We sell woodworking machines to small furniture factories. Their saws and edge banders keep up, but dowel holes in panel edges are still drilled by hand, so we want a CNC side-hole drilling machine that works from the label on each panel.

1. Volume is 120 machines a year. Factory cost should be no more than about 20,000 US dollars.
2. It takes panels up to 2,440 mm long, 70 to 800 mm wide and 16 to 30 mm thick. The table bears 60 kg.
3. It drills 8 mm dowel holes on the middle line of the edge, anywhere along it, at least 40 mm deep at full diameter. Allow for 300 N of thrust and a tool of up to 1 kg.
4. Holes lie within 0.1 mm in height above the panel's underside, and within 0.2 mm along the edge.
5. Moving from one end of the longest panel to the other takes 4 s at most.
6. The machine is no longer than 4,200 mm and no heavier than 1,300 kg. Its table stands 860 mm above the floor, level with our customers' trolleys.
7. It runs on 400 V three-phase with neutral and earth, 5.5 kW, and on air at 6 bar. Customers have 100 mm dust hoses.
8. One operator loads from the front, reads the barcode and sees the job on a screen. The emergency stop follows IEC 60204-1.
9. It works in wood dust every day. Guides must be lubricated without stripping covers, and a drill changed with hand tools.

The builder is a general machine maker with sheet-metal, machining, welding, plastics and finishing shops, and with regular suppliers of castings, forgings, mouldings, extrusions, motion parts, pneumatics and controls.

---

**What the panel asks for**

1. The largest panel weighs 2.44 × 0.8 × 0.03 m × 720 kg/m³ = 42 kg, inside the 60 kg limit. The hard case is the 70 mm strip: 300 N of thrust pushes it off its stops, and there is little surface to hold.

**Panel still, head moving**

2. Feeding the panel past a fixed drill needs twice its length, 4,880 mm, against 4,200 allowed. So the panel lies still and the head travels behind the table. The working travel is 2,560 mm. The machine is about 3,720 mm long, from monitor shelf to air unit.

3. The axes stack as X along the table, Y into the edge, then Z. Z comes last, so the vertical motor lifts only the spindle, its plate and their fittings, about 13 kg.

**A straight track on a welded bed**

4. The bed is welded from S235 hollow section; 120 a year doesn't repay a casting pattern. Two 100 × 100 × 8 tubes carry the X rails and weigh 133 kg. A mineral-cast beam of 2.98 × 0.31 × 0.20 m would weigh 443 kg at 2,400 kg/m³, over three times as much, and would need a mould.

5. With 70 kg allowed for the head, the rear rail carries half the weight plus the tipping force: 343 + 300 × 375 / 210 = 879 N. Between legs 695 mm apart its tube sags 879 × 695³ / (48 × 210,000 × 3.93 × 10⁶) = 0.007 mm. Every second leg stands on a base tube without feet; if those legs gave no support at all, the span would be 1,385 mm and the sag 0.06 mm.

6. Welded tubes aren't straight enough for rails. Pads milled on the bed would mean steel cutting over almost 3 m on a large machine. Instead, loose bars are ground, set with jack screws parallel to the table's face, and bedded in 3.2 mm of resin. Only the soft table top is skimmed on the bed. The cost aim decides this.

**Table and datums**

7. The table is phenolic laminate in three lengths, skimmed together from 25 to 20 mm, so one plane sets hole height. Grooves 6 mm deep take chips. A fixed side stop, 8 mm high, is the datum along x and stays below the thinnest panel. Nine plates on one lifting bar locate the edge, then drop before drilling. A side table 1,600 mm deep supports the panel's left end, and its fence runs out into line with the side stop.

**Holding a narrow strip**

8. Separate clamps alone would miss the strip, as their pads end 160 mm from the edge stops. A pressure bar runs behind them, 42 to 78 mm from the stops and directly over the rear table tube. Three 32 mm cylinders give 3 × 0.6 × 804.2 = 1,448 N. With friction of 0.2 on both faces that holds 579 N, against 300. Three racks and one shaft keep the bar level on a short part.

9. Five 50 mm cylinders add 1,178 N each on wider panels. Their carriers slide by hand on supported round rails, which is cheaper than driven clamps. All cylinders together lift the 160 × 80 × 6 beam with 7,338 N. Even with all of it at mid-span that gives 7,338 × 2,800 / 4 / 106,900 = 48 MPa, against a yield strength of 235. It then bows about 1.9 mm, which the cylinders' stroke takes up.

**Driving three axes**

10. X must exceed 610 mm/s. A ball screw of 20 mm lead would turn at 1,830 rpm, while a 22 mm core over 2.9 m, fixed at one end and supported at the other, whirls near 500. So X has a helical rack. A 2.4 N m servo through 10:1 on a 23.9 mm pinion radius gives 2.4 × 10 × 0.9 / 0.0239 = 904 N, or 13 m/s² on 70 kg. At 750 mm/s the longest move takes 2.44 / 0.75 + 0.06 = 3.3 s.

11. Y is short, so a 16 × 10 ball screw suits it: 2π × 1.27 × 0.9 / 0.010 = 718 N against 300. Z has a 5 mm lead and gives 1,436 N against about 130 N of weight; its motor has a brake, because the spindle could otherwise sink without power.

12. In the thickest panel the drill is 300 mm above the Y screw, so its thrust tips the Y slide with 300 × 300 = 90 N m. Over 94 mm of block spacing, each of two size 15 blocks takes 479 N from that. The steel column stands with its 140 mm width along the thrust, so bending from the thrust is under 1 MPa at its foot.

**Dust, oil and cables**

13. A hood with brush, slit rubber curtain and 100 mm spigot surrounds the drill. Hatches on both sides admit the two spanners. One pump oils all twelve guide blocks and both ball nuts. A fan blows filtered air into the electrical half of the cabinet.

14. Motor, encoder and sensor leads and the oil line run in one chain of 125 mm bend radius. Coiled hoses let the clamps slide.

15. Rails, screws, reducer, servos, a 3.5 kW 18,000 rpm ER25 spindle, cylinders, valves and controls are catalogue parts, except for the output board, which is made for this machine.

**Making**

- Frame: sawn tube and laser-cut sheet, welded, then tapped and painted. Closed plain members get vent holes.
- Head plates: milled aluminium; in the slides and motor mounts the dowel hole and slot are finished in one set-up. The column is steel.
- Doors, covers and boxes: laser-cut, folded sheet; no press tools at 120 a year.
- Table: routed, then skimmed on the bed.

**Assembly and service**

1. Weld, paint and level the bed; screw on the table and skim it.
2. Level the seats on resin to that face, then lift the table off.
3. Fit strip, rails, rack and blocks, then carriage, Y, column, Z and spindle.
4. Fit reducer and pinion, chain, cover and hood.
5. Fit edge stops, table and side stop, then the bridge with pressure bar and clamps.
6. Fit the wired backplates, end boxes, monitor, doors and side table; home the axes and drill a trial panel.

For a drill change the spanners go in through the hood's hatches, and the cabinet opens by four doors.

**Check against the brief**

- Volume: 120 a year suits processes without dedicated moulds or dies; the hours for each machine must still be set against the shops' capacity.
- Cost: not costed; parts and labour must be priced against the 20,000 dollars before release. Resin-bedded seats, hand-set clamps, folded sheet and catalogue parts serve it. Hand dressing of cut edges and the head's guard work against it.
- Panel length: met. From the side stop the drill reaches 2,504 mm, against 2,440.
- Panel width: a 70 mm strip lies under 28 mm of the bar's pad; holding is to be tested. The middle of an 800 mm panel still lies over the table, by 18 mm.
- Thickness: met. The drill's axis works from 7 to 57 mm above the table; 8 to 15 is needed.
- Table load of 60 kg: met. Even a clamp's larger force, on a strip as wide as its shoe and only the 14 mm thick that a groove leaves, gives 1,178 × 300 / 4 / (70 × 14² / 6) = 39 MPa, against about 80 for compact laminate.
- Depth: met, 49 mm at full diameter against 40.
- Thrust: met by the Y drive's 718 N against 300. Tool: 1 kg adds only 10 N to the Z drive's load; running it at speed is to be tested.
- Hole accuracy: to be tested. Backlash between rack and pinion is 0.1 mm before the reducer's share, so the controller brings the head to every hole from the left; coming from the right, it first runs 2 mm past. Over 2,440 mm the steel rack grows about 0.03 mm per degree, so 7 degrees use up the 0.2 mm; the controller must correct for this, with a temperature sensor that isn't in the model yet. How far the clamps bend the table between its tubes, and so tilt the panel's edge, must also be worked out before release.
- End-to-end time: met, 3.3 s against 4.
- Length: met, about 3,720 mm against 4,200. Mass: estimated at 1,100 to 1,200 kg without the head's guard, to be weighed with it.
- Table height: met, 860 mm, with 6 mm of adjustment down, until the pedestal meets the floor, and 20 up.
- Voltage, air and hose: met, with 400 V three-phase, neutral and earth, cylinders sized for 6 bar and a 100 mm spigot. The 5.5 kW is to be measured with spindle and drives at work.
- Operator and screen: met, with loading from the front and a 17 inch monitor at the left. Barcode: not shown. The reader on the first clamp stands 22 to 70 mm left of the side stop's face; the buyer must say where the label sits, and the reader's place and field must then be settled.
- Emergency stop: designed as category 1, with power removed after 3 s; to be tested.
- Dust: to be tested. Lubrication: met for the head's guides and screws; the racks are greased by hand, and so are the clamps' round rails, which lie open below the fascia. Drill change: met with two spanners.

Weak spots: the head runs in the open at the back, and a fence left to the user isn't enough. Before release the machine needs its own guard round the head's travel, with a door that stays locked until head and spindle stand and, while open, keeps both from starting; this adds cost and must fit into the 100 kg left under the mass limit. Still to be worked out are how the dust hose follows the head through the guard, and how the guard closes toward the table yet lets the drill reach the panel's whole edge. The model still lacks this guard and its door. Clamps open 75 mm, enough for fingers, and need a risk assessment; before release, they and the pressure bar must be made to close only while the operator holds down two buttons, one with each hand. The two-hand relay, a spacing of the buttons that one hand can't span, and a safe way to keep the valves on once the panel is held have still to be worked out; the model has none of them. A part under 344 mm long touches at most one edge-stop plate, which may not square it. This stays open: the buyer must name the shortest part, and if it is under 344 mm, a second plate has to stand closer to the first.

design.py (build123d, millimetres) builds the pieces and their assembly, and ends with product, the parts list, where each made piece names the folder of its shop programs. Its other words: bodies: what moves as one, the first standing still; joins: how the copies of a body hold; joints: a tree, each at 0 in the pose drawn; stops: copies that meet at the end of a range; couples: gears, screws, belts and cables; cables: drawn only; order: each copy with the way it comes from, and how far; show: about six seconds of the product at work; bends: pressed aside as the other moves; carries: the load of its use; yearly: how many are made in a year; spec: the ratings, loads, sizes and flows of such a product; drives: what moves each axis; tools: tool points with their payload; tolerances: datums, sizes and fits that matter, by piece. Part 1 of 6:

FILE: design.py
"""Three-axis CNC side-hole drilling machine for furniture panels.

x runs along the table, y from the cabinet's front toward the drill head, z up from the floor.
"""

import itertools
import math
from collections import namedtuple
from functools import cache

from build123d import *


UP, DOWN, LEFT, RIGHT, FORE, AFT = (0, 0, 1), (0, 0, -1), (-1, 0, 0), (1, 0, 0), (0, -1, 0), (0, 1, 0)


def both(half, middle=0):
    return middle - half, middle + half


def row(first, pitch, count):
    return tuple(first + pitch * k for k in range(count))


def grid(*sizes):
    """Every point that the given coordinates make; each is one size or several."""
    return list(itertools.product(*[s if isinstance(s, (tuple, list)) else (s,) for s in sizes]))


def moved(points, x=0, y=0, z=0):
    return [(px + x, py + y, pz + z) for px, py, pz in points]


def corners(circle, z=0):
    """Four points at 45 degrees on a bolt circle."""
    return grid(both(circle / math.sqrt(8)), both(circle / math.sqrt(8)), z)


# Stock and standard sizes
DOOR_SHEET, SHEET, PANEL, PLATE, THICK_PLATE = 1.52, 1.9, 2.66, 6.35, 9.53
PITCH = {3: 0.5, 4: 0.7, 5: 0.8, 6: 1, 8: 1.25, 10: 1.5, 16: 2}
CLEAR = {3: 3.4, 4: 4.5, 5: 5.5, 6: 6.6, 8: 9, 10: 11}
COUNTERBORE = {4: (8, 4.5), 5: (9.5, 5.5), 6: (11, 6.5), 8: (14.5, 8.5)}  # diameter and depth for ISO 4762 heads
HEAD_D = {3: 5.5, 4: 7, 5: 8.5, 6: 10, 8: 13, 10: 16}
KEY = {3: 2.5, 4: 3, 5: 4, 6: 5, 8: 6, 10: 8}
SUNK = 0.3  # a countersunk head lies this far under the face
PLAY = 0.05  # a side, inside bought guides and units
DOWEL_D, DOWEL_L = 6, 20
DOWEL_SLOT_L, DOWEL_SLOT_DEPTH = 8, 11  # one dowel of a pair locates, and the other only clocks, in a slot that points at the first
RIVET_HOLE, RIVET_L = {3: 5, 4: 6, 5: 7}, {3: 9, 4: 10, 5: 11}  # flush rivet nuts carry the threads in sheet
PORT_D, PORT_PITCH, PORT_DEPTH = 9.7, 0.907, 8  # G1/8

# Bed: a weldment of hollow sections under a sheet skin
BED_HALF, BED_LEFT, BED_DEPTH, BED_BOTTOM, BED_TOP = 1425, -1615, 380, 75, 840
TUBE, TOP_WALL, WALL, SILL_H, MULLION_W = 80, 8, 5, 40, 60
FRONT, BACK = -SHEET, BED_DEPTH + SHEET
FLOOR_Z, OPENING_TOP = BED_BOTTOM + SILL_H, BED_TOP - TUBE
OPENING_H, OPENING_Z = OPENING_TOP - FLOOR_Z, (OPENING_TOP + FLOOR_Z) / 2
FRONT_Y, REAR_Y, TOP_TUBE_Z = TUBE / 2, BED_DEPTH - TUBE / 2, BED_TOP - TUBE / 2
END_X, STOP_CYLINDER_X = BED_HALF - TUBE / 2, 690
FRAME_X = (-END_X, -STOP_CYLINDER_X, 0, STOP_CYLINDER_X, END_X)  # five cross frames
CROSS_X = (*FRAME_X[:4], 1260)  # the last leaves a way for the post's cables
BASE_END, FOOT_Y, FOOT_X = 1000, (140, 820), (-END_X, 0, END_X)  # levelling feet
FOOT_PLATE, FOOT_PLATE_T, FOOT_M = 70, 19.05, 16
PANEL_RAIL_Z, PANEL_RAIL = both(250, OPENING_Z), (8, 40)  # flats that carry the backplates
SEAM = 1  # between a sheet and a tube that it is welded round
PARTITION_HOLES = ((130, 150), (137, 735))  # y and z of the grommets into the electric half

# X axis: two size 20 rails and a rack on a ledge behind the table
X_RAIL_Y, X_SEAT_Z, SEAT_T, BEDDING_T, LEDGE, LEDGE_WALL = (600, 810), 500, 11.8, 3.2, 100, 8
LEDGE_Z = X_SEAT_Z - SEAT_T - BEDDING_T - LEDGE / 2
ARM_Z, LEG_Y = LEDGE_Z - LEDGE / 2 - TUBE / 2, 805  # the legs leave a finger's room to the chain's hanger
X_WORK, X_SWITCH_PAST, X_BUFFER_PAST, HEAD_X = 2560, 5, 35, -1150  # past each end of the working travel come a switch, then a buffer
X_TRAVEL = X_WORK + 2 * X_BUFFER_PAST
X_RANGE = (-X_TRAVEL / 2 - HEAD_X, X_TRAVEL / 2 - HEAD_X)
Guide = namedtuple("Guide", "width height screw bore recess_d recess block_w block_l top under holes")
GUIDE_20 = Guide(20, 17.5, 5, 6, 9.5, 8.5, 44, 77, 30, 4.6, (36, 32))  # HGR20 with HGH20CA
GUIDE_15 = Guide(15, 15, 4, 4.5, 7.5, 5.3, 34, 61, 28, 4.3, (26, 26))  # HGR15 with HGH15CA
RAIL_PITCH, X_RAIL_HALF, X_BLOCK_X, RAIL_CAP_T = 60, 1470, 112, 3
X_RAIL_HOLES = row(-X_RAIL_HALF + RAIL_PITCH / 2, RAIL_PITCH, 49)
SEAT_HALF, SEAT_SCREWS, JACK_BESIDE, SEAT_GRIND = 30, grid(row(-1440, 360, 9), both(20), 0), 15, 0.2  # the seats are ground from 12 flat
STRIP_T, STRIP_GRIND, STRIP_SCREW_X = 3.5, 0.5, row(-1404, 216, 14)  # the shoulder that an HGR20 takes
MODULE, PINION_TEETH, HELIX, RATIO = 1.5, 30, 19.53, 10
PINION_R = MODULE * PINION_TEETH / math.cos(math.radians(HELIX)) / 2
RACK, RACK_X, RACK_BACK, RACK_SCREW_Y, RACK_BORE, RACK_RECESS = 17, (-1450, 1250), 630, 6.5, 6, 6
RACK_HOLES = row(RACK_X[0] + 50, 200, 14)
STRIP_BORE, STRIP_POSITION = 4.8, 0.52  # ISO 273 coarse, and the zone that its holes and their threads lie in
STRIP_Y = (X_RAIL_Y[0] + GUIDE_20.width / 2, RACK_BACK)
PINION_X, PINION_Y = -98, RACK_BACK + RACK - MODULE + PINION_R
BUFFER_Y, BUFFER_Z, BUFFER_L = 742, 540, 25
X_SENSOR_Y, X_SENSOR_L, X_SENSOR_GAP, SENSOR_TAB_Z = BUFFER_Y, 55, 1.5, 494
GUARD_HALF, GUARD_Y, GUARD_H, GUARD_BORE, GUARD_SCREWS = 51, (-43, 55), 52, 62, grid(both(40), 44, 0)  # from the pinion's axis
GUARD_STEP, GUARD_LIP, GUARD_RECESS, GUARD_FLOOR, GUARD_R, GUARD_MOUTH = -17.5, 11, 11.5, 4, 5, 44

# Drill head, measured from the spindle's axis in x
TABLE_Z, TABLE_T = 860, 20
DRILL_Z, DRILL_TIP_Y = TABLE_Z + 9, 481
Y_RANGE, Z_RANGE = (-3, 119), (-3, 53)  # from cushion to cushion; the controller works within 0 to 116 and -2 to 48
CARRIAGE_HALF, CARRIAGE_Y, CARRIAGE_T = 150, (550, 870), 20
CARRIAGE_MID, CARRIAGE_Z = sum(CARRIAGE_Y) / 2, X_SEAT_Z + GUIDE_20.top
DECK_Z = CARRIAGE_Z + CARRIAGE_T
LEDGE_HALF, X_SENSOR_X = X_TRAVEL / 2 + CARRIAGE_HALF + BUFFER_L, X_WORK / 2 + X_SWITCH_PAST + CARRIAGE_HALF
REDUCER_PLATE, REDUCER_SLOTS = (94, 160, 10), grid(both(30), both(69), 0)
REDUCER_D, REDUCER_L, REDUCER_PILOT, REDUCER_CIRCLE, REDUCER_SHAFT = 80, 105, 60, 70, 20  # PLE80
CUP_D, CUP_BORE, CUP_DEPTH, CUP_FLOOR = 88, 81, 26, 8  # the reducer stands in a cup, so its shaft goes right through the pinion
REDUCER_WAY, REDUCER_WAY_SHIFT = 93, 1.5  # room to draw the pinion out of mesh
REDUCER_Z = DECK_Z + REDUCER_PLATE[2] - CUP_DEPTH
PINION_Z, PINION_ENDS, KEY_W, KEY_TOP, SET_SCREW_Z = X_SEAT_Z + 1, (-7.5, 29), 6, 12.5, 22
Servo = namedtuple("Servo", "flange length pilot circle screw shaft shaft_l")
X_SERVO = Servo(80, 107, 70, 90, 6, 19, 35)  # 750 W
Y_SERVO = Servo(60, 91, 50, 70, 5, 14, 30)  # 400 W
Z_SERVO = Y_SERVO._replace(length=120)  # 400 W with brake
SERVO_FLANGE_T, SERVO_PLUG = 8, 14

# Ball screw axes. Y and Z share their pieces: x across, y toward the slide, z along the screw from the motor's end
RAIL_X, CHANNEL_HALF, LAND_HALF, SHOULDER_H = 50, 33, 67, 3
FLOOR_W, RAIL_SEAT_W = -25, 5
SLIDE_W = RAIL_SEAT_W + GUIDE_15.top
SCREW_D, SCREW_END, LOCKNUT_U, FIXED_U, THREAD_U = 16, 22, 38, 50, 80
CUSHION_T, THICK_CUSHION_T = 3, 8  # the thick one, at the motor's end, stands past the heads of the nut's screws
NUT_D, NUT_FLANGE, NUT_FLANGE_R, NUT_CIRCLE, HOUSING_L = 28, 10, 24, 38, 40  # SFU16 nut
SUPPORT_HALF, SUPPORT_BOLT, SUPPORT_SHOULDER, FREE_L = 30, 23, 7.5, 20  # BK12 and BF12
FIXED_BOLT_U = (61, 74)
MOUNT_T, MOUNT_HALF, MOUNT_W = 12, 75, (-38, 30)
MOUNT_SCREWS, MOUNT_DOWELS = grid(both(43), -12, 0), grid(both(56), -28, 0)
HOUSING_HOLES = (20, 12)
Feed = namedtuple("Feed", "lead nut_l travel nut_u rail_l rail_holes blocks_u")
Y_AXIS = Feed(10, 57, Y_RANGE[1] - Y_RANGE[0], THREAD_U + THICK_CUSHION_T - Y_RANGE[0], 300, row(30, RAIL_PITCH, 5), both(47, 90))
Z_AXIS = Feed(5, 50, Z_RANGE[1] - Z_RANGE[0], THREAD_U + THICK_CUSHION_T + Z_RANGE[1], 200, row(10, RAIL_PITCH, 4), both(35, 124))
HOME_W, HOME_U, HOME_GAP, HOME_SENSOR_L = 20, 23.5, 1, 30  # the switch looks at a block's side, and lets go where its steel ends
HOME_PLATE, HOME_SCREWS = ((2, MOUNT_W[1]), (-MOUNT_T, 35)), grid(-MOUNT_HALF, (8, 21), -MOUNT_T / 2)
COUPLING_KEYWAYS = grid(10, FLOOR_W, (8, 31))  # a key reaches the Z coupling's screws through the column
Y_SCREW_X, Y_SCREW_Z = 20, DECK_Z - FLOOR_W
COLUMN_Y, COLUMN_H, COLUMN_HALF, COLUMN_BACK_W = CARRIAGE_Y[1] - sum(Y_AXIS.blocks_u) / 2, 220, 70, -40
SLIDE_T, SLIDE_HALF, SLIDE_LEFT = 20, 72, -50
SLIDE_Z = Y_SCREW_Z + SLIDE_W
SPINDLE, SPINDLE_L, DRILL_L, DRILL_OUT, COLLET_NUT_L, NOSE_OUT = 100, 240, 105, 70, 20, 65
Z_SCREW_X, COLUMN_TOP = SPINDLE / 2 + SLIDE_T + SLIDE_W, SLIDE_Z + SLIDE_T + COLUMN_H
COLUMN_SCREWS, COLUMN_DOWELS = grid(both(48), (-7, -28), COLUMN_H), grid(both(63), -17.5, COLUMN_H)
SPINDLE_Y = DRILL_TIP_Y + DRILL_OUT + NOSE_OUT
SPINDLE_BOLT_Y = (86, 186)
SPINDLE_BOLTS, SPINDLE_DOWELS = grid(SPINDLE / 2, SPINDLE_BOLT_Y, both(30)), grid(SPINDLE / 2, SPINDLE_BOLT_Y, 0)
COVER_REAR, COVER_TOP, COVER_R, COVER_SCREW_Y = 1000, 985, 3, 110
FACE_SCREW_X, FACE_SCREW_Z = 137, (580, 932)
HOOD_HALF, HOOD_NECK, HOOD_Z, HOOD_DEPTH = 118, 56, (790, 913), 100  # its front leaves a finger's room to the edge stops
MOUTH_W, BRUSH_L, BRUSH_T, CURTAIN_T, CURTAIN_SLIT = 58, 22, 4, 1.5, 1.5
SPANNER_WINDOW, WINDOW_SCREW_Y = (64, 96), 40  # in both sides of the hood
HOOD_SCREWS, SPIGOT_D, SPIGOT_H, SPIGOT_FLANGE, SPIGOT_SCREWS = grid(both(88), 0, (815, 888)), 100, 38, 110, grid(both(46), both(40), 0)
COMB_X, COMB_L, COMB_H, COMB_FOOT, COMB_SCREWS = 110, 126, 40, 34, grid((14, 27), 0, 10)  # the leads to the slides are tied to two combs

# Central oiling
OILER_AT, Y_OILER_AT, Z_OILER_Z, OIL_HOLE_X = (120, 705), (0, 812), 759, 99
OILER_H, OUTLET_PITCH, OUTLET_H, X_OUTLETS, FEED_OUTLETS = 16, 10, 30, 4, 5
OIL_M, UNION_L, OIL_ELBOW, END_PORT_Z, TOP_PORT_X = 6, 10, (12, 7), 24, 25  # M6 ports in the end caps of the blocks and the flanges of the nuts
OIL_PORT_DEPTH, OIL_WAY_D = 10, 2  # a slide's ports are blind, and a fine way leads from each into its block's O-ring

# Cable chain in its tray
CHAIN_Y, CHAIN_R, CHAIN_W, CHAIN_H, CHAIN_WALL, LINK = 930, 125, 116, 35, 8, 49
CHAIN_END, END_LINK, END_LINK_T, CHAIN_BEND_X = -66, 80, 5, -1400
CHAIN_Z = FLOOR_Z + SHEET + CHAIN_H / 2
CHAIN_SCREWS, HANGER_SCREW_X = both(20, CHAIN_END - END_LINK / 2), both(25, CHAIN_END - END_LINK / 2)
TRAY_X, TRAY_HALF, TRAY_H = (-LEDGE_HALF, 40), 64, 40

# Table and edge stops
TABLE_Y, TABLE_SEAM = (FRONT, 414), 1
TABLE_SKIM = 5  # the three lengths start this much thicker and are skimmed on the bed to one plane, the datum in z
BRIDGE_X = (BED_LEFT + BED_HALF) / 2
TABLE_MID_HALF, TABLE_END_HALF = 505, (BED_HALF - BED_LEFT) / 2
TABLE_MID_SCREWS, TABLE_END_SCREWS = (-455, 0, 455), (555, 950, 1345)  # from the bridge's middle
GROOVE_X, GROOVE_W, GROOVE_DEPTH = row(-1126, 268, 10), 20, 6  # chips drop into them, and the panel lies flat
SIDE_STOP, SIDE_STOP_Y, SIDE_STOP_LEAD, SIDE_STOP_DOWEL_Y = (30, 8), (4, 410), (3, 20), (75, 375)  # low enough to pass under pads and bar
Actuator = namedtuple("Actuator", "bore stroke thick wide long rod guide_x screw rear side tool")
CLAMP = Actuator(50, 75, 72, 148, 130, 20, 55, 8, grid(both(22), both(58), 0), [], grid(both(20), both(32)))
BAR = Actuator(32, 75, 48, 112, 136, 16, 39, 6, grid(both(15), both(48), 0), [], grid(both(15), 0))
STOP = Actuator(32, 30, 48, 112, 70, 16, 39, 6, [], grid(0, both(23.5), (-15, -55)), grid(0, both(22)))
SIDE = Actuator(20, 75, 30, 80, 115, 10, 24, 4, [], grid(0, both(14.5), (-12, -32)), grid(0, both(12)))
END_PLATE_T, END_PLATE_GAP, PORT_IN = 12, 2, 18
STOP_Y, STOP_BAR, STOP_BAR_Z, STOP_BAR_SHIFT = BACK + STOP.thick / 2, (30, 40), 762, 5  # raised, the bar leaves a finger's room under the table
STOP_X, STOP_BAR_X = row(-1115, 285, 9), both(1290)
STOP_W, STOP_H, STOP_SCREW_X, STOP_TOP = 100, 110, 25, TABLE_Z - 3
STOP_CYLINDER_Z = STOP_BAR_Z - STOP_BAR[1] / 2 - END_PLATE_T - END_PLATE_GAP - STOP.long
GUIDE_L, GUIDE_H, GUIDE_GRIP, GUIDE_SCREWS, GUIDE_RECESS = 48, 76, 20, grid(15, 0, both(20)), (19, 5)
GUIDE_BACK = STOP_BAR[0] / 2 - STOP_BAR_SHIFT + 6  # no further back than the stop plates
GUIDE_SLOT_Y, GUIDE_SLOT_L = both(STOP_BAR[0] / 2 + 0.2, -STOP_BAR_SHIFT), GUIDE_GRIP + 1.5

# Bridge: two posts, the beam with its round rails, and the fascia
POST_W, POST_Y, POST_WALL, POST_FOOT_T, POST_FOOT_Y = 120, (120, 320), 6, 19.05, (36, BED_DEPTH)
POST_X, POST_MID = both(TABLE_END_HALF - POST_W / 2, BRIDGE_X), sum(POST_Y) / 2
POST_BOLT, POST_BOLT_X, POST_BOLT_Y = 8, 35, (54, 352)
BEAM_Z, BEAM_H, BEAM_D = 1230, 160, 80
BEAM_HALF, BEAM_FACE, BEAM_TOP, BEAM_UNDER = TABLE_END_HALF - POST_W, POST_Y[1] - BEAM_D, BEAM_Z + BEAM_H / 2, BEAM_Z - BEAM_H / 2
POST_COVER_H, POST_COVER_SCREW_Z = 175, (1155, 1272)
ROUND_RAIL_Z, ROUND_RAIL_HALF = both(50, BEAM_Z), BEAM_HALF - 5
SHAFT_D, SHAFT_H, RAIL_BASE, RAIL_BASE_T, BUSHING_TOP, BUSHING, BUSHING_HOLE = 25, 33, 55, 5, 60, (65, 60, 42), 20  # SBR25, SBR25UU
ROUND_RAIL_HOLES = grid(row(-1317, 225, 13), both(17.5), RAIL_BASE_T)  # drilled to order along the rail
FASCIA_Y, FASCIA_Z, FASCIA_LEAN, FASCIA_HEM = 110, (1316, 1420), 15, 1270
FASCIA_HALF = 1563  # two halves, butt-welded and ground flush, as the brake takes 3000
FASCIA_SCREW_X, FASCIA_SCREW_Z = row(-1300, 520, 6), 1288
BUTTON_X, BUTTON_UP, BUTTON_HOLE = row(-519, 68, 6), 53, 22.4  # 22 mm panel controls

# Clamps and pressure bar
CLAMP_X, CLAMP_DOWN = (-1335, -892, -268, 310, 840), (0, 0, 0, 0, CLAMP.stroke)
CLAMP_COUNT = len(CLAMP_X)
CARRIER_W, CARRIER_T, CARRIER_Y, SHELF_Z, SHELF_T = 82, 16, BEAM_FACE - BUSHING_TOP, 1128, 16
CLAMP_Y, RIB_T, RIB_SCREW_Z, RIB_FOOT_Y = 184, 12, (40, 102), 140
EAR_X, EAR_Y = 95, (240, 268)
LOCK_W, LOCK_TIP, LOCK_Z, LOCK_MOUTH, LOCK_SCREW_Z = 25, 216, (-30, 28), 26, both(10)  # rail clamp, z from the lower rail
LEVER_AT, LEVER_L, LEVER_W, LEVER_STUD, LEVER_SET = (54, BEAM_FACE - SHAFT_H), 63, 8, 20, 35
SHOE_T, PAD_T, SHOE = 15, 18, (70, 144)
BAR_X, BAR_Y, BAR_HALF, BAR_TUBE, BAR_WALL = row(-1220, 1110, 3), 356, 1270, 40, 4
BRACKET_HALF, BRACKET_Y, BRACKET_T, BRACKET_SCREWS = 52, (266, 416), 15, grid(both(40), (278, 304))
BAR_PAD_T, BAR_PAD_W, BAR_PAD_CLEAR = 6, 36, 9  # the rubber starts this far from the side stop

# Three round racks on the bar turn one shaft behind the beam, which keeps the bar level on a short panel
ROUND_RACK_D, ROUND_RACK_L, ROUND_RACK_GAPS, ROUND_RACK_X, BUSH_D = 15, 280, 21, 33.5, 19
BUSH_SEATS = grid(both(ROUND_RACK_X), BAR_Y, 0)
BAR_SIDES = (1, 1, -1)  # of each cylinder, the side away from its ports
TIMING_TEETH, TIMING_FACE, TIMING_HUB, TIMING_D, TIMING_PIN = 24, 15, (30, 10.5), 20, 5
TIMING_R = MODULE * TIMING_TEETH / 2
TIMING_Y, TIMING_Z = BAR_Y + ROUND_RACK_D / 2 - MODULE + TIMING_R, BEAM_UNDER + 24
SHAFT_BLOCK, SHAFT_BLOCK_SCREWS, TIMING_BORE = (30, 46, 42), grid(0, both(16), 0), 20.1

# Valves, spiral tubes and leads
CLAMP_VALVE_X, BAR_VALVE_X, VALVE_Z = (-1070, -680, -345, 490, 780), (-1330, -215, 1120), 1200  # behind the beam
VALVE, VALVE_SCREWS, VALVE_PORT_X = (120, 22, 35), grid(both(30), 0, 0), 10
POST_HOLE, POST_OUTLET_Z, BEAM_WAY = 25, VALVE_Z + 36, BEAM_FACE + BEAM_D / 2
CORD_R = 12  # spiral cords inside the spiral tubes
COIL_R, COIL_X = 21, (-1110, -685, -150, 480, 955)  # where each clamp's spiral tubes rise
COIL_PITCH, COIL_SAG = (55, 16, 16, 16, 16), (0.15, 1, 1, 1, 1)  # those of the first are drawn out

# Doors
DOOR_W, DOOR_H, DOOR_DEPTH, DOOR_GAP, DOOR_R = 650, 640, 15, 3, 12
PAIR_X = both(687.5)
OPENING_HALF = DOOR_W + 1.5 * DOOR_GAP
HINGE, HINGE_T, HINGE_HOLE, HINGE_Z, KNUCKLE_R = 50, 5.5, 15, both(232), 5.5
HINGE_X = [pair + side * (DOOR_W + DOOR_GAP) for pair in PAIR_X for side in (-1, 1)]
LATCH_IN, LATCH_SCREW_Z, LATCH_BODY, LATCH_T = 44, 38, (24, 56), 6
CATCH_X, CATCH_Z, CATCH_D, CATCH_M = 22, 27, 13, 4
SHOOT_AT, SHOOT_D, SHOOT_CASE, SHOOT_STROKE = (25 - DOOR_W / 2, DOOR_H / 2 - 45), 8, (16, 70), 24  # bolts inside the plain doors

# End boxes
BOX_END, BOX_TOP, BOX_FLANGE = 1800, 748, 65
BOX_X = BED_HALF + PANEL
BOX_L, BOX_H, BOX_Z = BOX_END - BOX_X, BOX_TOP - BED_BOTTOM, (BOX_TOP + BED_BOTTOM) / 2
WINDOW_X, WINDOW_Z = (14, BOX_L - 48), (42 - BOX_H / 2, BOX_H / 2 - 68)
BOX_SCREWS = grid(both(90, BED_DEPTH / 2), (50 - BOX_H / 2, BOX_H / 2 - 20))
HATCH_X, HATCH_Z = (40, BOX_L - 40), both(BOX_H / 2 - 45)
HATCH_SCREWS = grid((HATCH_X[0] - 12, HATCH_X[1] + 12), both(BOX_H / 2 - 70))
BOX_GROMMET, END_GROMMET, HATCH_FILTER_Z = (265, 150), (315, 545), 160

# Side table on its pedestal, with the side positioner
SIDE_X, SIDE_W, SIDE_L, SIDE_TUBE, SIDE_WALL, SIDE_TOP_T = -1092, 500, 1600, 60, 5, 8
SIDE_Z = TABLE_Z - SIDE_TOP_T - SIDE_TUBE / 2
SIDE_UNDER, SIDE_FRONT = SIDE_Z - SIDE_TUBE / 2, FRONT - SIDE_L
SIDE_BOLTS = grid(both(140), (782, 818))
SIDE_CYLINDER_Y, SIDE_CYLINDER_X = (-1100, -250), -147  # the arms stop a finger's room from the table
SIDE_TOP_SCREWS = grid(both((SIDE_W - SIDE_TUBE) / 2), (-330, 0, 330))
PEDESTAL, PEDESTAL_BOTTOM = 400, 6
SPANNER_WAY = (340, 70)  # to the pedestal's feet
PEDESTAL_Y = SIDE_FRONT + PLATE + PEDESTAL / 2
FENCE, FENCE_WALL, FENCE_Y, FENCE_X = (30, 20), 3, (-1550, -50), -222
FENCE_Z = TABLE_Z + 2 + FENCE[1] / 2

# Monitor on its shelf
SHELF_X, SHELF_Y, SHELF_TOP, SHELF_RIM = (-1830, -1490), (-300, 100), 905, 32
STRUT, STRUT_WALL, STRUT_LEAN, STRUT_AT, STRUT_SCREW_Y = 40, 3, 40, (-1610, -95), 38
ARM_X, ARM_TOP, ARM_SCREWS = (-1660, -1520), 766, grid((-1590, -1545), 812)
MONITOR, MONITOR_AT, MONITOR_TURN, MONITOR_UP = (370, 36, 335), (-1585, -95), 61, 46
SHELF_GROMMET, SHELF_PLATE = (-1690, 50), (300, 260)

# Electrics and air behind the doors
BACKPLATE = (1200, 550)
BACKPLATE_Y = REAR_Y - TUBE / 2 - PANEL_RAIL[0] - PANEL
BACKPLATE_SCREW_X = (-580, 0, 580)
DIN_Z, DIN_X, DIN_SCREW_X = 610, (130, 730), (150, 474, 710)
DIN_UNITS = {"Earth bar": (151, 40, 60, 45, 4), "Breaker": (210, 72, 85, 70, 4), "Contactor": (290, 45, 80, 95, 3), "Terminal block": (365, 75, 60, 50, 3), "Drive breaker": (440, 54, 85, 70, 3),
             "Control breaker": (490, 18, 85, 70, 1), "Power supply": (545, 63, 125, 115, 4), "Safety relay": (620, 45, 100, 115, 4), "Neutral bar": (685, 60, 60, 45, 5)}  # x, width, height, depth, terminals in a row
PLATE_UNITS = {"Mains filter": ((160,), 340, 60, 150, 60), "Servo drive": ((290, 370, 450), 340, 50, 170, 170), "Inverter": ((600,), 340, 130, 200, 165), "Brake resistor": ((1030,), 340, 40, 165, 22),
               "Motion controller": ((850,), 340, 200, 130, 40), "Oil pump": ((-250,), 400, 160, 220, 130)}  # x of each, z, width, height, depth
END_UNITS = {"Supply terminals": ((190,), 480, 100, 70, 45), "Air unit": ((210,), 390, 100, 190, 70), "Dump valve": ((315,), 418, 60, 100, 60)}  # in and on the right end box: y, z, width, height, depth
UNITS, AIR_PORT_UP = PLATE_UNITS | END_UNITS, 28
FILTER, FILTER_HOLE, FILTER_T, EXIT_FILTER = 150, 125, 10, (300, 660)
BOARD, BOARD_AT, BOARD_HOLES, SPACER_L = (140, 90, 1.6), (1080, 560), grid((-65, 0, 65), both(40)), 10
CABINET_VALVES = ((-900, 560), (-700, 560))
FAN, FAN_AT, FAN_HOLE = (120, 38), (190, 330), 52.5
PLUG_H = 10
BOARD_PLUGS = {"supply": (-50, -36), "inputs": (32, -36), "beam valves": (-32, 36), "cabinet valves": (15, 36), "brake": (33, 36), "pump": (51, 36)}
CHAIN_ENTRY, OIL_EXIT, MAINS_ENTRY = (420, CHAIN_Z + 1), (-250, CHAIN_Z + 12), (190, 600)
CHAIN_SLOT, GLAND_Z, ISOLATOR_Z = (130, 26), 160, 620
EARTH_AT, HEAD_EARTH_AT, BED_EARTH_X, BOX_EARTH_AT, EARTH_BOSS_L = (130, 500), (-120, 850), 60, (260, 480), 10


# Features

def facing(point, way):
    return Plane(point, z_dir=way).location


def block(xs, ys, zs, mode=Mode.ADD):
    """A box between three pairs of limits."""
    with Locations((min(xs), min(ys), min(zs))):
        Box(abs(xs[1] - xs[0]), abs(ys[1] - ys[0]), abs(zs[1] - zs[0]), align=Align.MIN, mode=mode)


def bosses(points, way, d, length, mode=Mode.ADD):
    with Locations(*[facing(p, way) for p in points]):
        Cylinder(d / 2, length, align=(Align.CENTER, Align.CENTER, Align.MIN), mode=mode)


def holes(points, way, d, depth):
    bosses(points, way, d, depth, Mode.SUBTRACT)


def counterbores(points, way, m, depth):
    holes(points, way, CLEAR[m], depth)
    holes(points, way, *COUNTERBORE[m])


def countersinks(points, way, m, depth):
    """Clearance holes for ISO 10642 screws."""
    holes(points, way, CLEAR[m], depth)
    mouth = 1.12 * m + SUNK
    with Locations(*[facing(p, way) for p in points]):
        Cone(mouth, 1, mouth - 1, align=(Align.CENTER, Align.CENTER, Align.MIN), mode=Mode.SUBTRACT)


def lead_in(point, way, d, size=0.5):
    with Locations(facing(point, way)):
        Cone(d / 2 + size, d / 2, size, align=(Align.CENTER, Align.CENTER, Align.MIN), mode=Mode.SUBTRACT)


def dowel_holes(points, way, depth):
    """Blind, reamed, and ending in the drill's point."""
    holes(points, way, DOWEL_D, depth)
    with Locations(*[facing(Vector(p) + Vector(way) * depth, way) for p in points]):
        Cone(DOWEL_D / 2 - 0.1, 0, 0.29 * DOWEL_D, align=(Align.CENTER, Align.CENTER, Align.MIN), mode=Mode.SUBTRACT)


def dowel_slot(point, way, along, depth=DOWEL_SLOT_DEPTH):
    """As wide as the dowel."""
    slots(Plane(point, x_dir=along, z_dir=way), [(0, 0)], DOWEL_SLOT_L, DOWEL_D, depth)


def turned(outline, plane=Plane.XZ):
    """A solid of revolution from (radius, height) corners."""
    with BuildSketch(plane) as section:
        Polygon(*outline, align=None)
    revolve(section.sketch, Axis(plane.origin, plane.y_dir))


def prism(outline, plane, amount, mode=Mode.ADD):
    with BuildSketch(plane) as section:
        Polygon(*outline, align=None)
    extrude(section.sketch, amount, dir=plane.z_dir, mode=mode)


def slab(plane, xs, ys, thickness, radius=0, mode=Mode.ADD):
    """A rectangle between limits on a plane, with round corners, extruded along the plane's normal."""
    with BuildSketch(plane) as outline:
        with Locations((sum(xs) / 2, sum(ys) / 2)):
            Rectangle(xs[1] - xs[0], ys[1] - ys[0])
        if radius:
            fillet(outline.vertices(), radius)
    extrude(outline.sketch, thickness, mode=mode)


def slots(plane, points, length, width, depth, turn=0):
    with BuildSketch(plane) as pattern:
        with Locations(*points):
            SlotOverall(length, width, rotation=turn)
    extrude(pattern.sketch, depth, mode=Mode.SUBTRACT)


def hollow_section(plane, w, h, wall, ends):
    """A length of rectangular tube along the plane's normal."""
    with BuildSketch(plane.offset(ends[0])) as section:
        RectangleRounded(w, h, 1.5 * wall)
        RectangleRounded(w - 2 * wall, h - 2 * wall, 0.5 * wall, mode=Mode.SUBTRACT)
    extrude(section.sketch, ends[1] - ends[0])


def folded(plane, line, t, ends, radius=None):
    """Sheet of thickness t, folded along a line of corners and lying to its left, between two ends along the plane's normal."""
    points = [Vector(*p) for p in line]
    lefts = [Vector(UP).cross((b - a).normalized()) for a, b in zip(points, points[1:])]
    mitres = [lefts[0], *[(a + b) / (1 + a.dot(b)) for a, b in zip(lefts, lefts[1:])], lefts[-1]]
    inner = [p + m * t for p, m in zip(points, mitres)]
    with BuildSketch(plane.offset(ends[0])) as section:
        Polygon(*points, *inner[::-1], align=None)
        for k in range(1, len(points) - 1):
            outside, inside = (points[k], inner[k]) if lefts[k - 1].cross(lefts[k]).Z > 0 else (inner[k], points[k])
            fillet(section.vertices().sort_by_distance(inside)[0], radius or t)
            fillet(section.vertices().sort_by_distance(outside)[0], (radius or t) + t)
    extrude(section.sketch, ends[1] - ends[0], dir=plane.z_dir)


def pan(w, h, depth, t, radius=0):
    """A sheet face on z = 0 with four flanges folded up and open corners, which may be round at +x."""
    short = radius or 2 * t
    folded(Plane.XZ, [(-w / 2, depth), (-w / 2, 0), (w / 2, 0), (w / 2, depth)], t, both(h / 2 - short))
    folded(Plane.YZ, [(-h / 2, depth), (-h / 2, 0), (h / 2, 0), (h / 2, depth)], t, (2 * t - w / 2, w / 2 - short))
    if radius:
        bosses(grid(w / 2 - radius, both(h / 2 - radius), 0), UP, 2 * radius - 4 * t, t)


def hexagon(plane, flats, height, mode=Mode.ADD):
    with BuildSketch(plane) as outline:
        RegularPolygon(flats / 2, 6, major_radius=False)
    extrude(outline.sketch, height, mode=mode)


WALLWARD = Plane(origin=(0, 0, 0), x_dir=RIGHT, z_dir=FORE)  # x and z as drawn, extruding toward the operator


# Standard parts

@cache
def make_screw(standard, m, length):
    with BuildPart() as screw:
        tip = [(0, -length), (m / 2 - 0.5, -length), (m / 2, 0.5 - length)]
        r = HEAD_D[m] / 2
        if standard == "ISO4762":
            top, key, head = m, KEY[m], [(m / 2, 0), (r, 0), (r, 0.9 * m), (0.9 * r, m)]
        elif standard == "ISO7380":
            r = {4: 3.8, 5: 4.75, 6: 5.25}[m]
            top, key, head = 0.55 * m, KEY[m] - 0.7, [(m / 2, 0), (r, 0), (r, 0.08 * m), (0.8 * r, 0.36 * m), (0.45 * r, 0.55 * m)]
        elif standard == "ISO10642":
            top, key, head = 0, 0.6 * m, [(m / 2, -0.62 * m), (1.12 * m, 0)]
        else:
            top, key, head = 0, m / 2, [(m / 2, 0)]
        turned([*tip, *head, (0, top)])
        hexagon(Plane.XY.offset(top), key, -0.42 * m, Mode.SUBTRACT)
    return screw.part


@cache
def make_nut(m, flats, height):
    with BuildPart() as nut:
        hexagon(Plane.XY, flats, height)
        holes([(0, 0, 0)], UP, m, height)
    return nut.part


@cache
def make_ring(bore, outside, height):
    with BuildPart() as ring:
        turned([(bore / 2, 0), (outside / 2, 0), (outside / 2, height), (bore / 2, height)])
    return ring.part


@cache
def make_rivet_nut(m):
    """Its head is flush with z = 0; the bulge behind the sheet is left off"""
    with BuildPart() as nut:
        bosses([(0, 0, 0)], DOWN, RIVET_HOLE[m], RIVET_L[m])
        holes([(0, 0, 0)], DOWN, m, RIVET_L[m])
    return nut.part


def make_dowel():
    with BuildPart() as dowel:
        bosses([(0, 0, 0)], UP, DOWEL_D, DOWEL_L)
        chamfer(dowel.edges().filter_by(GeomType.CIRCLE), 0.6)
    return dowel.part


def make_levelling_foot():
    with BuildPart() as foot:
        turned([(0, 0), (40, 0), (40, 6), (14, 16), (FOOT_M / 2, 16), (FOOT_M / 2, 95), (0, 95)])
        hexagon(Plane.XY.offset(16), 22, 10)
    return foot.part


def make_tube_plug(w, h, wall):
    """Its ribs lie flat in the tube"""
    with BuildPart() as plug:
        slab(Plane.XY, both(w / 2), both(h / 2), 4, 1.5 * wall)
        slab(Plane.XY, both(w / 2 - wall), both(h / 2 - wall), -12, 0.5 * wall)
        slab(Plane.XY, both(w / 2 - wall - 2), both(h / 2 - wall - 2), -12, mode=Mode.SUBTRACT)
    return plug.part


def make_grommet(hole, t):
    with BuildPart() as grommet:
        r = hole / 2
        turned([(r - 2, 2), (r + 2, 2), (r + 2, 0), (r, 0), (r, -t), (r + 1, -t), (r, -t - 2), (r - 2, -t - 2)])
    return grommet.part


# Bed

TABLE_SCREW_X = [BRIDGE_X + x for x in (*[-x for x in TABLE_END_SCREWS], *TABLE_MID_SCREWS, *TABLE_END_SCREWS)]
POST_BOLTS_X = [x for post in POST_X for x in both(POST_BOLT_X, post)]
GUIDE_SCREW_AT = grid((STOP_BAR_X[0] - GUIDE_SCREWS[0][0], STOP_BAR_X[1] + GUIDE_SCREWS[0][0]), [TOP_TUBE_Z + z for _, _, z in GUIDE_SCREWS])
HINGE_SCREW_Z = [z for hinge in HINGE_Z for z in both(HINGE_HOLE, hinge)]
FRAME_HINGE_X = [x + side * HINGE_HOLE for x, side in zip(HINGE_X, (-1, 1, -1, 1))]
STOP_CYLINDER_HOLES = [(y, STOP_CYLINDER_Z - z) for _, y, z in STOP.side]
STOP_TUBE_X, STOP_TUBE_Z = both(STOP_CYLINDER_X, -85), STOP_CYLINDER_Z - 100  # where the stop cylinders' tubes and leads pass the rear skin


def make_front_top_tube():
    with BuildPart() as tube:
        hollow_section(Plane.YZ, TUBE, TUBE, TOP_WALL, (BED_LEFT, BED_HALF))
        holes(grid([*TABLE_SCREW_X, SIDE_STOP_X], 0, TUBE / 2), DOWN, 6, TOP_WALL)
        holes(grid(POST_BOLTS_X, POST_BOLT_Y[0] - FRONT_Y, TUBE / 2), DOWN, POST_BOLT, TOP_WALL)
        holes([(SIDE_X + x, -TUBE / 2, z - TOP_TUBE_Z) for x, z in SIDE_BOLTS], AFT, 8, TOP_WALL)
        holes([(x, -TUBE / 2, z - TOP_TUBE_Z) for x, z in ARM_SCREWS], AFT, 8, TOP_WALL)
        holes([(SIDE_X, -TUBE / 2, 0)], AFT, 24, TUBE)  # way for the positioner's air
    return tube.part


def make_rear_top_tube():
    with BuildPart() as tube:
        hollow_section(Plane.YZ, TUBE, TUBE, TOP_WALL, (BED_LEFT, BED_HALF))
        holes(grid([*TABLE_SCREW_X, SIDE_STOP_X], 0, TUBE / 2), DOWN, 6, TOP_WALL)
        holes(grid(POST_BOLTS_X, POST_BOLT_Y[1] - REAR_Y, TUBE / 2), DOWN, POST_BOLT, TOP_WALL)
        holes([(x, TUBE / 2, z - TOP_TUBE_Z) for x, z in GUIDE_SCREW_AT], FORE, 6, TOP_WALL)
    return tube.part


def vented_tube(w, h, wall, length):
    """A plain member along x, with a vent for welding."""
    with BuildPart() as tube:
        hollow_section(Plane.YZ, w, h, wall, (0, length))
        holes([(length / 2, 0, -h / 2)], UP, 6.6, wall)
    return tube.part


def make_top_cross_tube():
    return vented_tube(TUBE, TUBE, WALL, BED_DEPTH - 2 * TUBE)


def make_sill():
    return vented_tube(TUBE, SILL_H, WALL, 2 * BED_HALF)


def make_rear_upright():
    return vented_tube(TUBE, TUBE, WALL, OPENING_H)


def make_ledge_arm():
    return vented_tube(TUBE, TUBE, WALL, LEG_Y - TUBE / 2 - BED_DEPTH)


def make_ledge_leg():
    return vented_tube(TUBE, TUBE, WALL, ARM_Z + TUBE / 2 - FLOOR_Z)


def make_ledge_tube():
    with BuildPart() as tube:
        hollow_section(Plane.YZ, LEDGE, LEDGE, LEDGE_WALL, both(LEDGE_HALF))
        holes(grid(TUBE, 0, -LEDGE / 2), UP, 6.6, LEDGE_WALL)  # vent for welding
        holes([(x, y, LEDGE / 2) for x, y, _ in SEAT_SCREWS], DOWN, 6, LEDGE_WALL)
    return tube.part


def make_base_tube():
    with BuildPart() as tube:
        hollow_section(Plane.YZ, TUBE, SILL_H, WALL, (TUBE, BASE_END))
        holes(grid(FOOT_Y, 0, -SILL_H / 2), UP, FOOT_M + 2, WALL)
    return tube.part


def make_front_upright():
    with BuildPart() as tube:
        hollow_section(Plane.XY, TUBE, TUBE, WALL, both(OPENING_H / 2))
        holes(grid(FRAME_HINGE_X[3] - END_X, -TUBE / 2, HINGE_SCREW_Z), AFT, 5, WALL)
    return tube.part


def make_mullion():
    with BuildPart() as tube:
        hollow_section(Plane.XY, MULLION_W, TUBE, WALL, both(OPENING_H / 2))
        holes(grid(FRAME_HINGE_X[1:3], -TUBE / 2, HINGE_SCREW_Z), AFT, 5, WALL)
    return tube.part


def make_stop_upright():
    with BuildPart() as tube:
        hollow_section(Plane.XY, TUBE, TUBE, TOP_WALL, both(OPENING_H / 2))
        holes([(x, TUBE / 2, z - OPENING_Z) for x, z in STOP_CYLINDER_HOLES], FORE, STOP.screw, TOP_WALL)
    return tube.part


def rail_seat(back):
    """A ground bar. Jack screws set it straight and parallel to the table's face, resin sets under it and they come out"""
    block(both(X_RAIL_HALF), (-SEAT_HALF, back), (-SEAT_T, 0))
    holes(grid(X_RAIL_HOLES, 0, 0), DOWN, GUIDE_20.screw, SEAT_T)
    countersinks(SEAT_SCREWS, DOWN, 6, SEAT_T)
    holes([(x + JACK_BESIDE, y, 0) for x, y, _ in SEAT_SCREWS], DOWN, 6, SEAT_T)


def make_front_seat():
    with BuildPart() as seat:
        rail_seat(LEDGE / 2)
        holes(grid(RACK_HOLES, RACK_BACK + RACK_SCREW_Y - X_RAIL_Y[0], 0), DOWN, 5, SEAT_T)
        holes(grid(STRIP_SCREW_X, sum(STRIP_Y) / 2 - X_RAIL_Y[0], 0), DOWN, 4, SEAT_T)
    return seat.part


def make_rear_seat():
    with BuildPart() as seat:
        rail_seat(SEAT_HALF)
    return seat.part


def make_seat_bedding():
    with BuildPart() as bedding:
        block(both(X_RAIL_HALF), both(SEAT_HALF), (0, BEDDING_T))
        holes(SEAT_SCREWS, UP, CLEAR[6], BEDDING_T)
    return bedding.part


def make_datum_strip():
    """Ground parallel and set straight: the front rail is pressed against one edge and the rack against the other."""
    with BuildPart() as strip:
        block(both(X_RAIL_HALF), both((STRIP_Y[1] - STRIP_Y[0]) / 2), (0, STRIP_T))
        countersinks(grid(STRIP_SCREW_X, 0, STRIP_T), DOWN, 4, STRIP_T)
        holes(grid(STRIP_SCREW_X, 0, STRIP_T), DOWN, STRIP_BORE, STRIP_T)
    return strip.part


def make_ledge_end():
    """Closes both ledge tubes; its tab carries the buffer."""
    y0, y1, top = X_RAIL_Y[0] - LEDGE / 2, X_RAIL_Y[1] + LEDGE / 2, BUFFER_Z - LEDGE_Z + 22
    with BuildPart() as plate:
        with BuildSketch(Plane.YZ) as outline:
            Polygon((y0, -LEDGE / 2), (y1, -LEDGE / 2), (y1, LEDGE / 2), (BUFFER_Y + 45, LEDGE / 2), (BUFFER_Y + 22, top), (BUFFER_Y - 22, top), (BUFFER_Y - 45, LEDGE / 2), (y0, LEDGE / 2), align=None)
            fillet(outline.vertices(), 8)
        extrude(amount=THICK_PLATE)
        holes([(0, BUFFER_Y, BUFFER_Z - LEDGE_Z)], RIGHT, 8, THICK_PLATE)
    return plate.part


def make_switch_tab():
    """Holds an overtravel switch upright between the ledge tubes."""
    with BuildPart() as tab:
        slab(Plane.XY, (-15, LEDGE_HALF - X_SENSOR_X), both(15), PLATE)
        holes([(0, 0, 0)], UP, 12.5, PLATE)
    return tab.part


def make_overhang_cap():
    with BuildPart() as cap:
        slab(Plane.YZ, (0, BED_DEPTH), both(TUBE / 2), PANEL, 8)
    return cap.part


def make_foot_plate():
    with BuildPart() as plate:
        slab(Plane.XY, both(FOOT_PLATE * 0.4), both(FOOT_PLATE / 2), FOOT_PLATE_T, 5)
        holes([(0, 0, 0)], UP, FOOT_M, FOOT_PLATE_T)
    return plate.part


def make_panel_rail():
    with BuildPart() as rail:
        block(both(END_X), (-PANEL_RAIL[0], 0), both(PANEL_RAIL[1] / 2))
        holes(grid([pair + x for pair in PAIR_X for x in BACKPLATE_SCREW_X], -PANEL_RAIL[0], 0), AFT, 6, PANEL_RAIL[0])
        holes([(BED_EARTH_X, -PANEL_RAIL[0], 0)], AFT, 5, PANEL_RAIL[0])
    return rail.part


def make_front_skin():
    with BuildPart() as skin:
        slab(WALLWARD, both(BED_HALF), (BED_BOTTOM, BED_TOP), SHEET)
        for pair in PAIR_X:
            slab(WALLWARD, both(OPENING_HALF, pair), (FLOOR_Z, OPENING_TOP), SHEET, DOOR_R + DOOR_GAP, Mode.SUBTRACT)
        holes(grid(FRAME_HINGE_X, 0, [OPENING_Z + z for z in HINGE_SCREW_Z]), FORE, CLEAR[6], SHEET)
        holes([(SIDE_X + x, 0, z) for x, z in SIDE_BOLTS], FORE, CLEAR[10], SHEET)
        holes([(SIDE_X, 0, TOP_TUBE_Z)], FORE, 26, SHEET)
    return skin.part


def make_rear_skin():
    with BuildPart() as skin:
        slab(WALLWARD, both(BED_HALF), (FLOOR_Z, BED_TOP), SHEET)
        for x in FRAME_X:  # the ledge arms pass through
            slab(WALLWARD, both(TUBE / 2 + SEAM, x), both(TUBE / 2 + SEAM, ARM_Z), SHEET, 1.5 * WALL + SEAM, Mode.SUBTRACT)
        holes([(side + x, 0, z) for side in both(STOP_CYLINDER_X) for x, z in STOP_CYLINDER_HOLES] + [(x, 0, z) for x, z in GUIDE_SCREW_AT], FORE, CLEAR[8], SHEET)
        holes(grid(STOP_TUBE_X, 0, STOP_TUBE_Z) + [(OIL_EXIT[0], 0, OIL_EXIT[1])], FORE, 30, SHEET)
        slots(WALLWARD, [CHAIN_ENTRY], *CHAIN_SLOT, SHEET)
        slab(WALLWARD, *[both(FILTER_HOLE / 2, middle) for middle in EXIT_FILTER], SHEET, 2, Mode.SUBTRACT)  # cooling air goes out
    return skin.part


def round_uprights(xs, y=REAR_Y, w=TUBE):
    """Notches in a level sheet."""
    for x in xs:
        slab(Plane.XY, both(w / 2 + SEAM, x), both(TUBE / 2 + SEAM, y), SHEET, 1.5 * WALL + SEAM, Mode.SUBTRACT)


def make_floor_sheet():
    with BuildPart() as floor:
        slab(Plane.XY, both(BED_HALF), (TUBE, BED_DEPTH), SHEET)
        round_uprights(FRAME_X)
        for x in FRAME_X:  # open to the back
            block(both(TUBE / 2 + SEAM, x), (REAR_Y, BED_DEPTH), (0, SHEET), Mode.SUBTRACT)
    return floor.part


def make_partition():
    """Shuts the electric half off from the half with the valves and the oil pump"""
    plane, back = Plane.YZ.offset(-SHEET / 2), BED_DEPTH - TUBE
    with BuildPart() as partition:
        slab(plane, (TUBE, back), (FLOOR_Z + SHEET, OPENING_TOP), SHEET)
        for z in PANEL_RAIL_Z:
            slab(plane, (back - PANEL_RAIL[0] - SEAM, back), both(PANEL_RAIL[1] / 2 + SEAM, z), SHEET, mode=Mode.SUBTRACT)
        holes([(-SHEET / 2, y, z) for y, z in PARTITION_HOLES], RIGHT, 30, SHEET)
    return partition.part


def make_roof_sheet():
    """Under the top tubes, it keeps what falls through the table's seams out of the electric half"""
    with BuildPart() as roof:
        slab(Plane.XY, (SHEET / 2, BED_HALF), (TUBE - 2 * TOP_WALL, BED_DEPTH - TUBE + 2 * TOP_WALL), SHEET)
        round_uprights(FRAME_X[2:])
        round_uprights([END_X], FRONT_Y)
        round_uprights([0], FRONT_Y, MULLION_W)
        slots(Plane.XY, [(POST_X[1], POST_MID)], *CHAIN_SLOT, SHEET, 90)
    return roof.part


def end_sheet(top, fan):
    with BuildPart() as sheet:
        slab(Plane.YZ, (FRONT, BACK), (BED_BOTTOM, top), PANEL)
        holes([(0, y, BOX_Z + z) for y, z in BOX_SCREWS], RIGHT, RIVET_HOLE[5], PANEL)
        if fan:
            slots(Plane.YZ, grid(FAN_AT[0], row(FAN_AT[1] - 40, 10, 9)), 84, 6, PANEL)
            holes(grid(0, both(FAN_HOLE, FAN_AT[0]), both(FAN_HOLE, FAN_AT[1])), RIGHT, RIVET_HOLE[4], PANEL)
            holes([(0, *MAINS_ENTRY)], RIGHT, 30, PANEL)
            holes([(0, y, z) for y, z in unit_screws("Supply terminals")], RIGHT, RIVET_HOLE[5], PANEL)
        else:
            holes([(0, *FAN_AT)], RIGHT, 30, PANEL)  # the computer's leads and the air
    return sheet.part


def make_left_end_sheet():
    return end_sheet(OPENING_TOP, False)


def make_right_end_sheet():
    return end_sheet(BED_TOP, True)

# Table and edge stops

DATUM_X = SIDE_X + FENCE_X + FENCE[0] / 2 + SIDE.stroke  # the face of the side stop, and of the fence when it is out
SIDE_STOP_X = DATUM_X - SIDE_STOP[0] / 2
SIDE_STOP_SCREWS, SIDE_STOP_DOWELS = grid(0, (FRONT_Y, REAR_Y), 0), grid(0, SIDE_STOP_DOWEL_Y, 0)


def chip_grooves():
    for x in GROOVE_X:
        block(both(GROOVE_W / 2, x - BRIDGE_X), TABLE_Y, (TABLE_T - GROOVE_DEPTH, TABLE_T), Mode.SUBTRACT)


def make_middle_table():
    with BuildPart() as top:
        slab(Plane.XY, both(TABLE_MID_HALF), TABLE_Y, TABLE_T)
        countersinks(grid(TABLE_MID_SCREWS, (FRONT_Y, REAR_Y), TABLE_T), DOWN, 6, TABLE_T)
        chip_grooves()
    return top.part


def end_table(hand):
    """An end length of the table, notched round the post's foot."""
    near, notch, far = TABLE_MID_HALF + TABLE_SEAM, BEAM_HALF - 1, TABLE_END_HALF
    with BuildPart() as top:
        with BuildSketch() as outline:
            Polygon((near, TABLE_Y[0]), (far, TABLE_Y[0]), (far, POST_FOOT_Y[0] - 1), (notch, POST_FOOT_Y[0] - 1), (notch, TABLE_Y[1]), (near, TABLE_Y[1]), align=None)
            fillet(outline.vertices().sort_by_distance((notch, POST_FOOT_Y[0]))[0], 8)
        extrude(amount=TABLE_T)
        countersinks(grid(TABLE_END_SCREWS, (FRONT_Y, REAR_Y), TABLE_T), DOWN, 6, TABLE_T)
        if hand < 0:
            mirror(about=Plane.YZ, mode=Mode.REPLACE)
            holes(moved(SIDE_STOP_SCREWS, x=SIDE_STOP_X - BRIDGE_X), UP, CLEAR[6], TABLE_T)
            holes(moved(SIDE_STOP_DOWELS, x=SIDE_STOP_X - BRIDGE_X), UP, DOWEL_D, TABLE_T)
        chip_grooves()
    return top.part


def make_left_table():
    return end_table(-1)


def make_right_table():
    return end_table(1)


def make_side_stop():
    """The datum in x for every panel, however shallow; its face is at +x, with a lead-in at the front."""
    (w, h), (front, back) = SIDE_STOP, SIDE_STOP_Y
    with BuildPart() as stop:
        prism([(-w / 2, front), (w / 2 - SIDE_STOP_LEAD[0], front), (w / 2, front + SIDE_STOP_LEAD[1]), (w / 2, back), (-w / 2, back)], Plane.XY, h)
        countersinks(moved(SIDE_STOP_SCREWS, z=h), DOWN, 6, h)
        holes(SIDE_STOP_DOWELS, UP, DOWEL_D, h)
    return stop.part


STOP_BAR_BOLTS = [side + y for side in both(STOP_CYLINDER_X) for _, y in STOP.tool]


def make_stop_bar():
    w, h = STOP_BAR
    with BuildPart() as bar:
        block(STOP_BAR_X, both(w / 2), both(h / 2))
        holes(grid(STOP_BAR_BOLTS, STOP_BAR_SHIFT, h / 2), DOWN, CLEAR[STOP.screw], h)
        holes(grid([x for stop in STOP_X for x in both(STOP_SCREW_X, stop)], w / 2, 0), FORE, 6, 18)
    return bar.part


def make_stop_plate():
    top = STOP_TOP - STOP_BAR_Z
    with BuildPart() as plate:
        slab(WALLWARD, both(STOP_W / 2), (top - STOP_H, top), -PLATE, 6)
        holes(grid(both(STOP_SCREW_X), 0, 0), AFT, CLEAR[6], PLATE)
    return plate.part


def make_stop_guide():
    """The end of the stop bar slides in its slot. Its screws are sunk, as the hood passes behind it."""
    screws = moved(GUIDE_SCREWS, y=GUIDE_BACK)
    with BuildPart() as guide:
        block((-GUIDE_GRIP, GUIDE_L - GUIDE_GRIP), (-STOP.thick / 2, GUIDE_BACK), both(GUIDE_H / 2))
        block((-GUIDE_GRIP, GUIDE_SLOT_L - GUIDE_GRIP), GUIDE_SLOT_Y, both(GUIDE_H / 2), Mode.SUBTRACT)
        holes(screws, FORE, CLEAR[6], STOP.thick)
        holes(screws, FORE, *GUIDE_RECESS)
    return guide.part


# Guided air cylinders: the rear face on z = 0, the rods toward -z

def port_seats(kind):
    """The two ports' mouths, and the way into them."""
    ends = (-PORT_IN, PORT_IN - kind.long)
    if kind is SIDE:
        return grid(0, kind.wide / 2, ends), FORE
    return grid(kind.thick / 2, -34 if kind is CLAMP else 0, ends), LEFT


def body_taps(kind):
    ports = (*port_seats(kind), PORT_D, PORT_DEPTH)
    return [ports, (kind.rear, DOWN, kind.screw, 2.5 * kind.screw)] if kind.rear else [ports]


def tool_taps(kind):
    return [([(x, y, -kind.long - END_PLATE_GAP - END_PLATE_T) for x, y in kind.tool], UP, kind.screw, END_PLATE_T)]


PISTON_T, CAP_T = 14, 10


def make_cylinder_body(kind):
    with BuildPart() as body:
        slab(Plane.XY, both(kind.thick / 2), both(kind.wide / 2), -kind.long, 3)
        for y in both(kind.wide / 8):  # grooves for reed switches
            block((kind.thick / 2 - 3, kind.thick / 2), both(2, y), (-kind.long, 0), Mode.SUBTRACT)
        holes([(0, 0, -CAP_T)], DOWN, kind.bore, PISTON_T + kind.stroke)
        holes(grid(0, (-kind.guide_x, 0, kind.guide_x), -kind.long), UP, kind.rod + 2 * PLAY, kind.long - CAP_T)
        if kind.side:
            counterbores([(kind.thick / 2, y, z) for _, y, z in kind.side], LEFT, kind.screw, kind.thick)
        for taps in body_taps(kind):
            holes(*taps)
    return body.part


def make_cylinder_rods(kind):
    plate = -kind.long - END_PLATE_GAP
    with BuildPart() as rods:
        slab(Plane.XY.offset(plate), both(kind.thick / 2 - 1), both(kind.wide / 2 - 2), -END_PLATE_T, 3)
        bosses(grid(0, (-kind.guide_x, 0, kind.guide_x), plate), UP, kind.rod, -plate - CAP_T - 2)
        bosses([(0, 0, -CAP_T)], DOWN, kind.bore - 2 * PLAY, PISTON_T)
        holes(*tool_taps(kind)[0])
    return rods.part


# A reed switch lies level with the piston when the rods are in: a clamp is up, the stops are down
REED_AT, STOP_REED_AT = ((kind.thick / 2, kind.wide / 8, -CAP_T - PISTON_T / 2) for kind in (CLAMP, STOP))


def make_reed_switch():
    with BuildPart() as switch:
        block((-3, 2), both(2), both(14))
    return switch.part


ELBOW_H, ELBOW_L, AIR_TUBE = 16, 20, 6


def make_elbow():
    """Push-in elbow with a throttle screw; the tube leaves along +x."""
    with BuildPart() as elbow:
        bosses([(0, 0, 0)], DOWN, PORT_D, 6)
        hexagon(Plane.XY, 13, 6)
        turned([(0, 6), (7, 6), (7, 24), (3, 24), (3, 28), (5, 28), (5, 33), (0, 33)])
        bosses([(0, 0, ELBOW_H)], RIGHT, 12, ELBOW_L)
    return elbow.part


VALVE_OUTLET, VALVE_TEE, VALVE_TEE_HALF, VALVE_PLUG = VALVE[2] / 2 + 14, VALVE[2] / 2 + 12, 20, (63, 40, 20)


def make_valve():
    """5/2 solenoid valve, lying on y = 0: two outlets below, a supply tee above, the coil's plug at +x."""
    length, depth, height = VALVE
    with BuildPart() as valve:
        block((-40, 40), (0, depth), both(height / 2))
        block((40, length - 40), (1, depth - 1), both(14))
        block(both(11, VALVE_PLUG[0]), (depth - 1, VALVE_PLUG[1] + 12), both(VALVE_PLUG[2] - 8))
        bosses(grid(both(5.5, VALVE_PLUG[0]), VALVE_PLUG[1], 0), UP, 10, VALVE_PLUG[2])
        bosses(grid(both(VALVE_PORT_X), depth / 2, 0), DOWN, 12, VALVE_OUTLET)
        holes(grid(both(VALVE_PORT_X), depth / 2, -VALVE_OUTLET), UP, AIR_TUBE, 12)
        bosses([(0, depth / 2, 0)], UP, 12, VALVE_TEE)
        bosses([(-VALVE_TEE_HALF, depth / 2, VALVE_TEE)], RIGHT, 14, 2 * VALVE_TEE_HALF)
        for side in (-1, 1):
            holes([(side * VALVE_TEE_HALF, depth / 2, VALVE_TEE)], (-side, 0, 0), 8, 12)
        holes(VALVE_SCREWS, AFT, CLEAR[4], depth)
    return valve.part


def make_air_plug():
    """Shuts the last valve's tee."""
    with BuildPart() as plug:
        turned([(0, -11), (4, -11), (4, 0), (5.5, 0), (5.5, 12), (0, 12)])
    return plug.part


BRANCH_L, BRANCH_Y = 26, 5.5


def make_air_branch():
    """Its stem plugs into a valve's outlet, and two tubes leave it downward."""
    with BuildPart() as branch:
        bosses([(0, 0, 0)], UP, AIR_TUBE, 11)
        with BuildSketch():
            SlotOverall(2 * BRANCH_Y + 10, 10, rotation=90)
        extrude(amount=-BRANCH_L)
        holes(grid(0, both(BRANCH_Y), -BRANCH_L), UP, AIR_TUBE, 12)
    return branch.part


# Bridge

def post(hand):
    top = BEAM_TOP - BED_TOP - POST_FOOT_T
    level = BED_TOP + POST_FOOT_T
    depth = POST_Y[1] - POST_Y[0]
    with BuildPart() as tube:
        hollow_section(Plane.XY, POST_W, depth, POST_WALL, (0, top))
        holes(grid(0, -depth / 2, [z - level for z in POST_COVER_SCREW_Z]), AFT, 5, POST_WALL)
        holes([(0, -depth / 2, BEAM_Z - level)], AFT, POST_HOLE, POST_WALL)  # behind the cover
        holes([(-hand * POST_W / 2, (depth - BEAM_D) / 2, BEAM_Z - level)], (hand, 0, 0), POST_HOLE, POST_WALL)  # vents the beam for welding
        holes([(0, depth / 2, POST_OUTLET_Z - level)], FORE, POST_HOLE, POST_WALL)  # to the back of the beam
    return tube.part


def make_left_post():
    return post(-1)
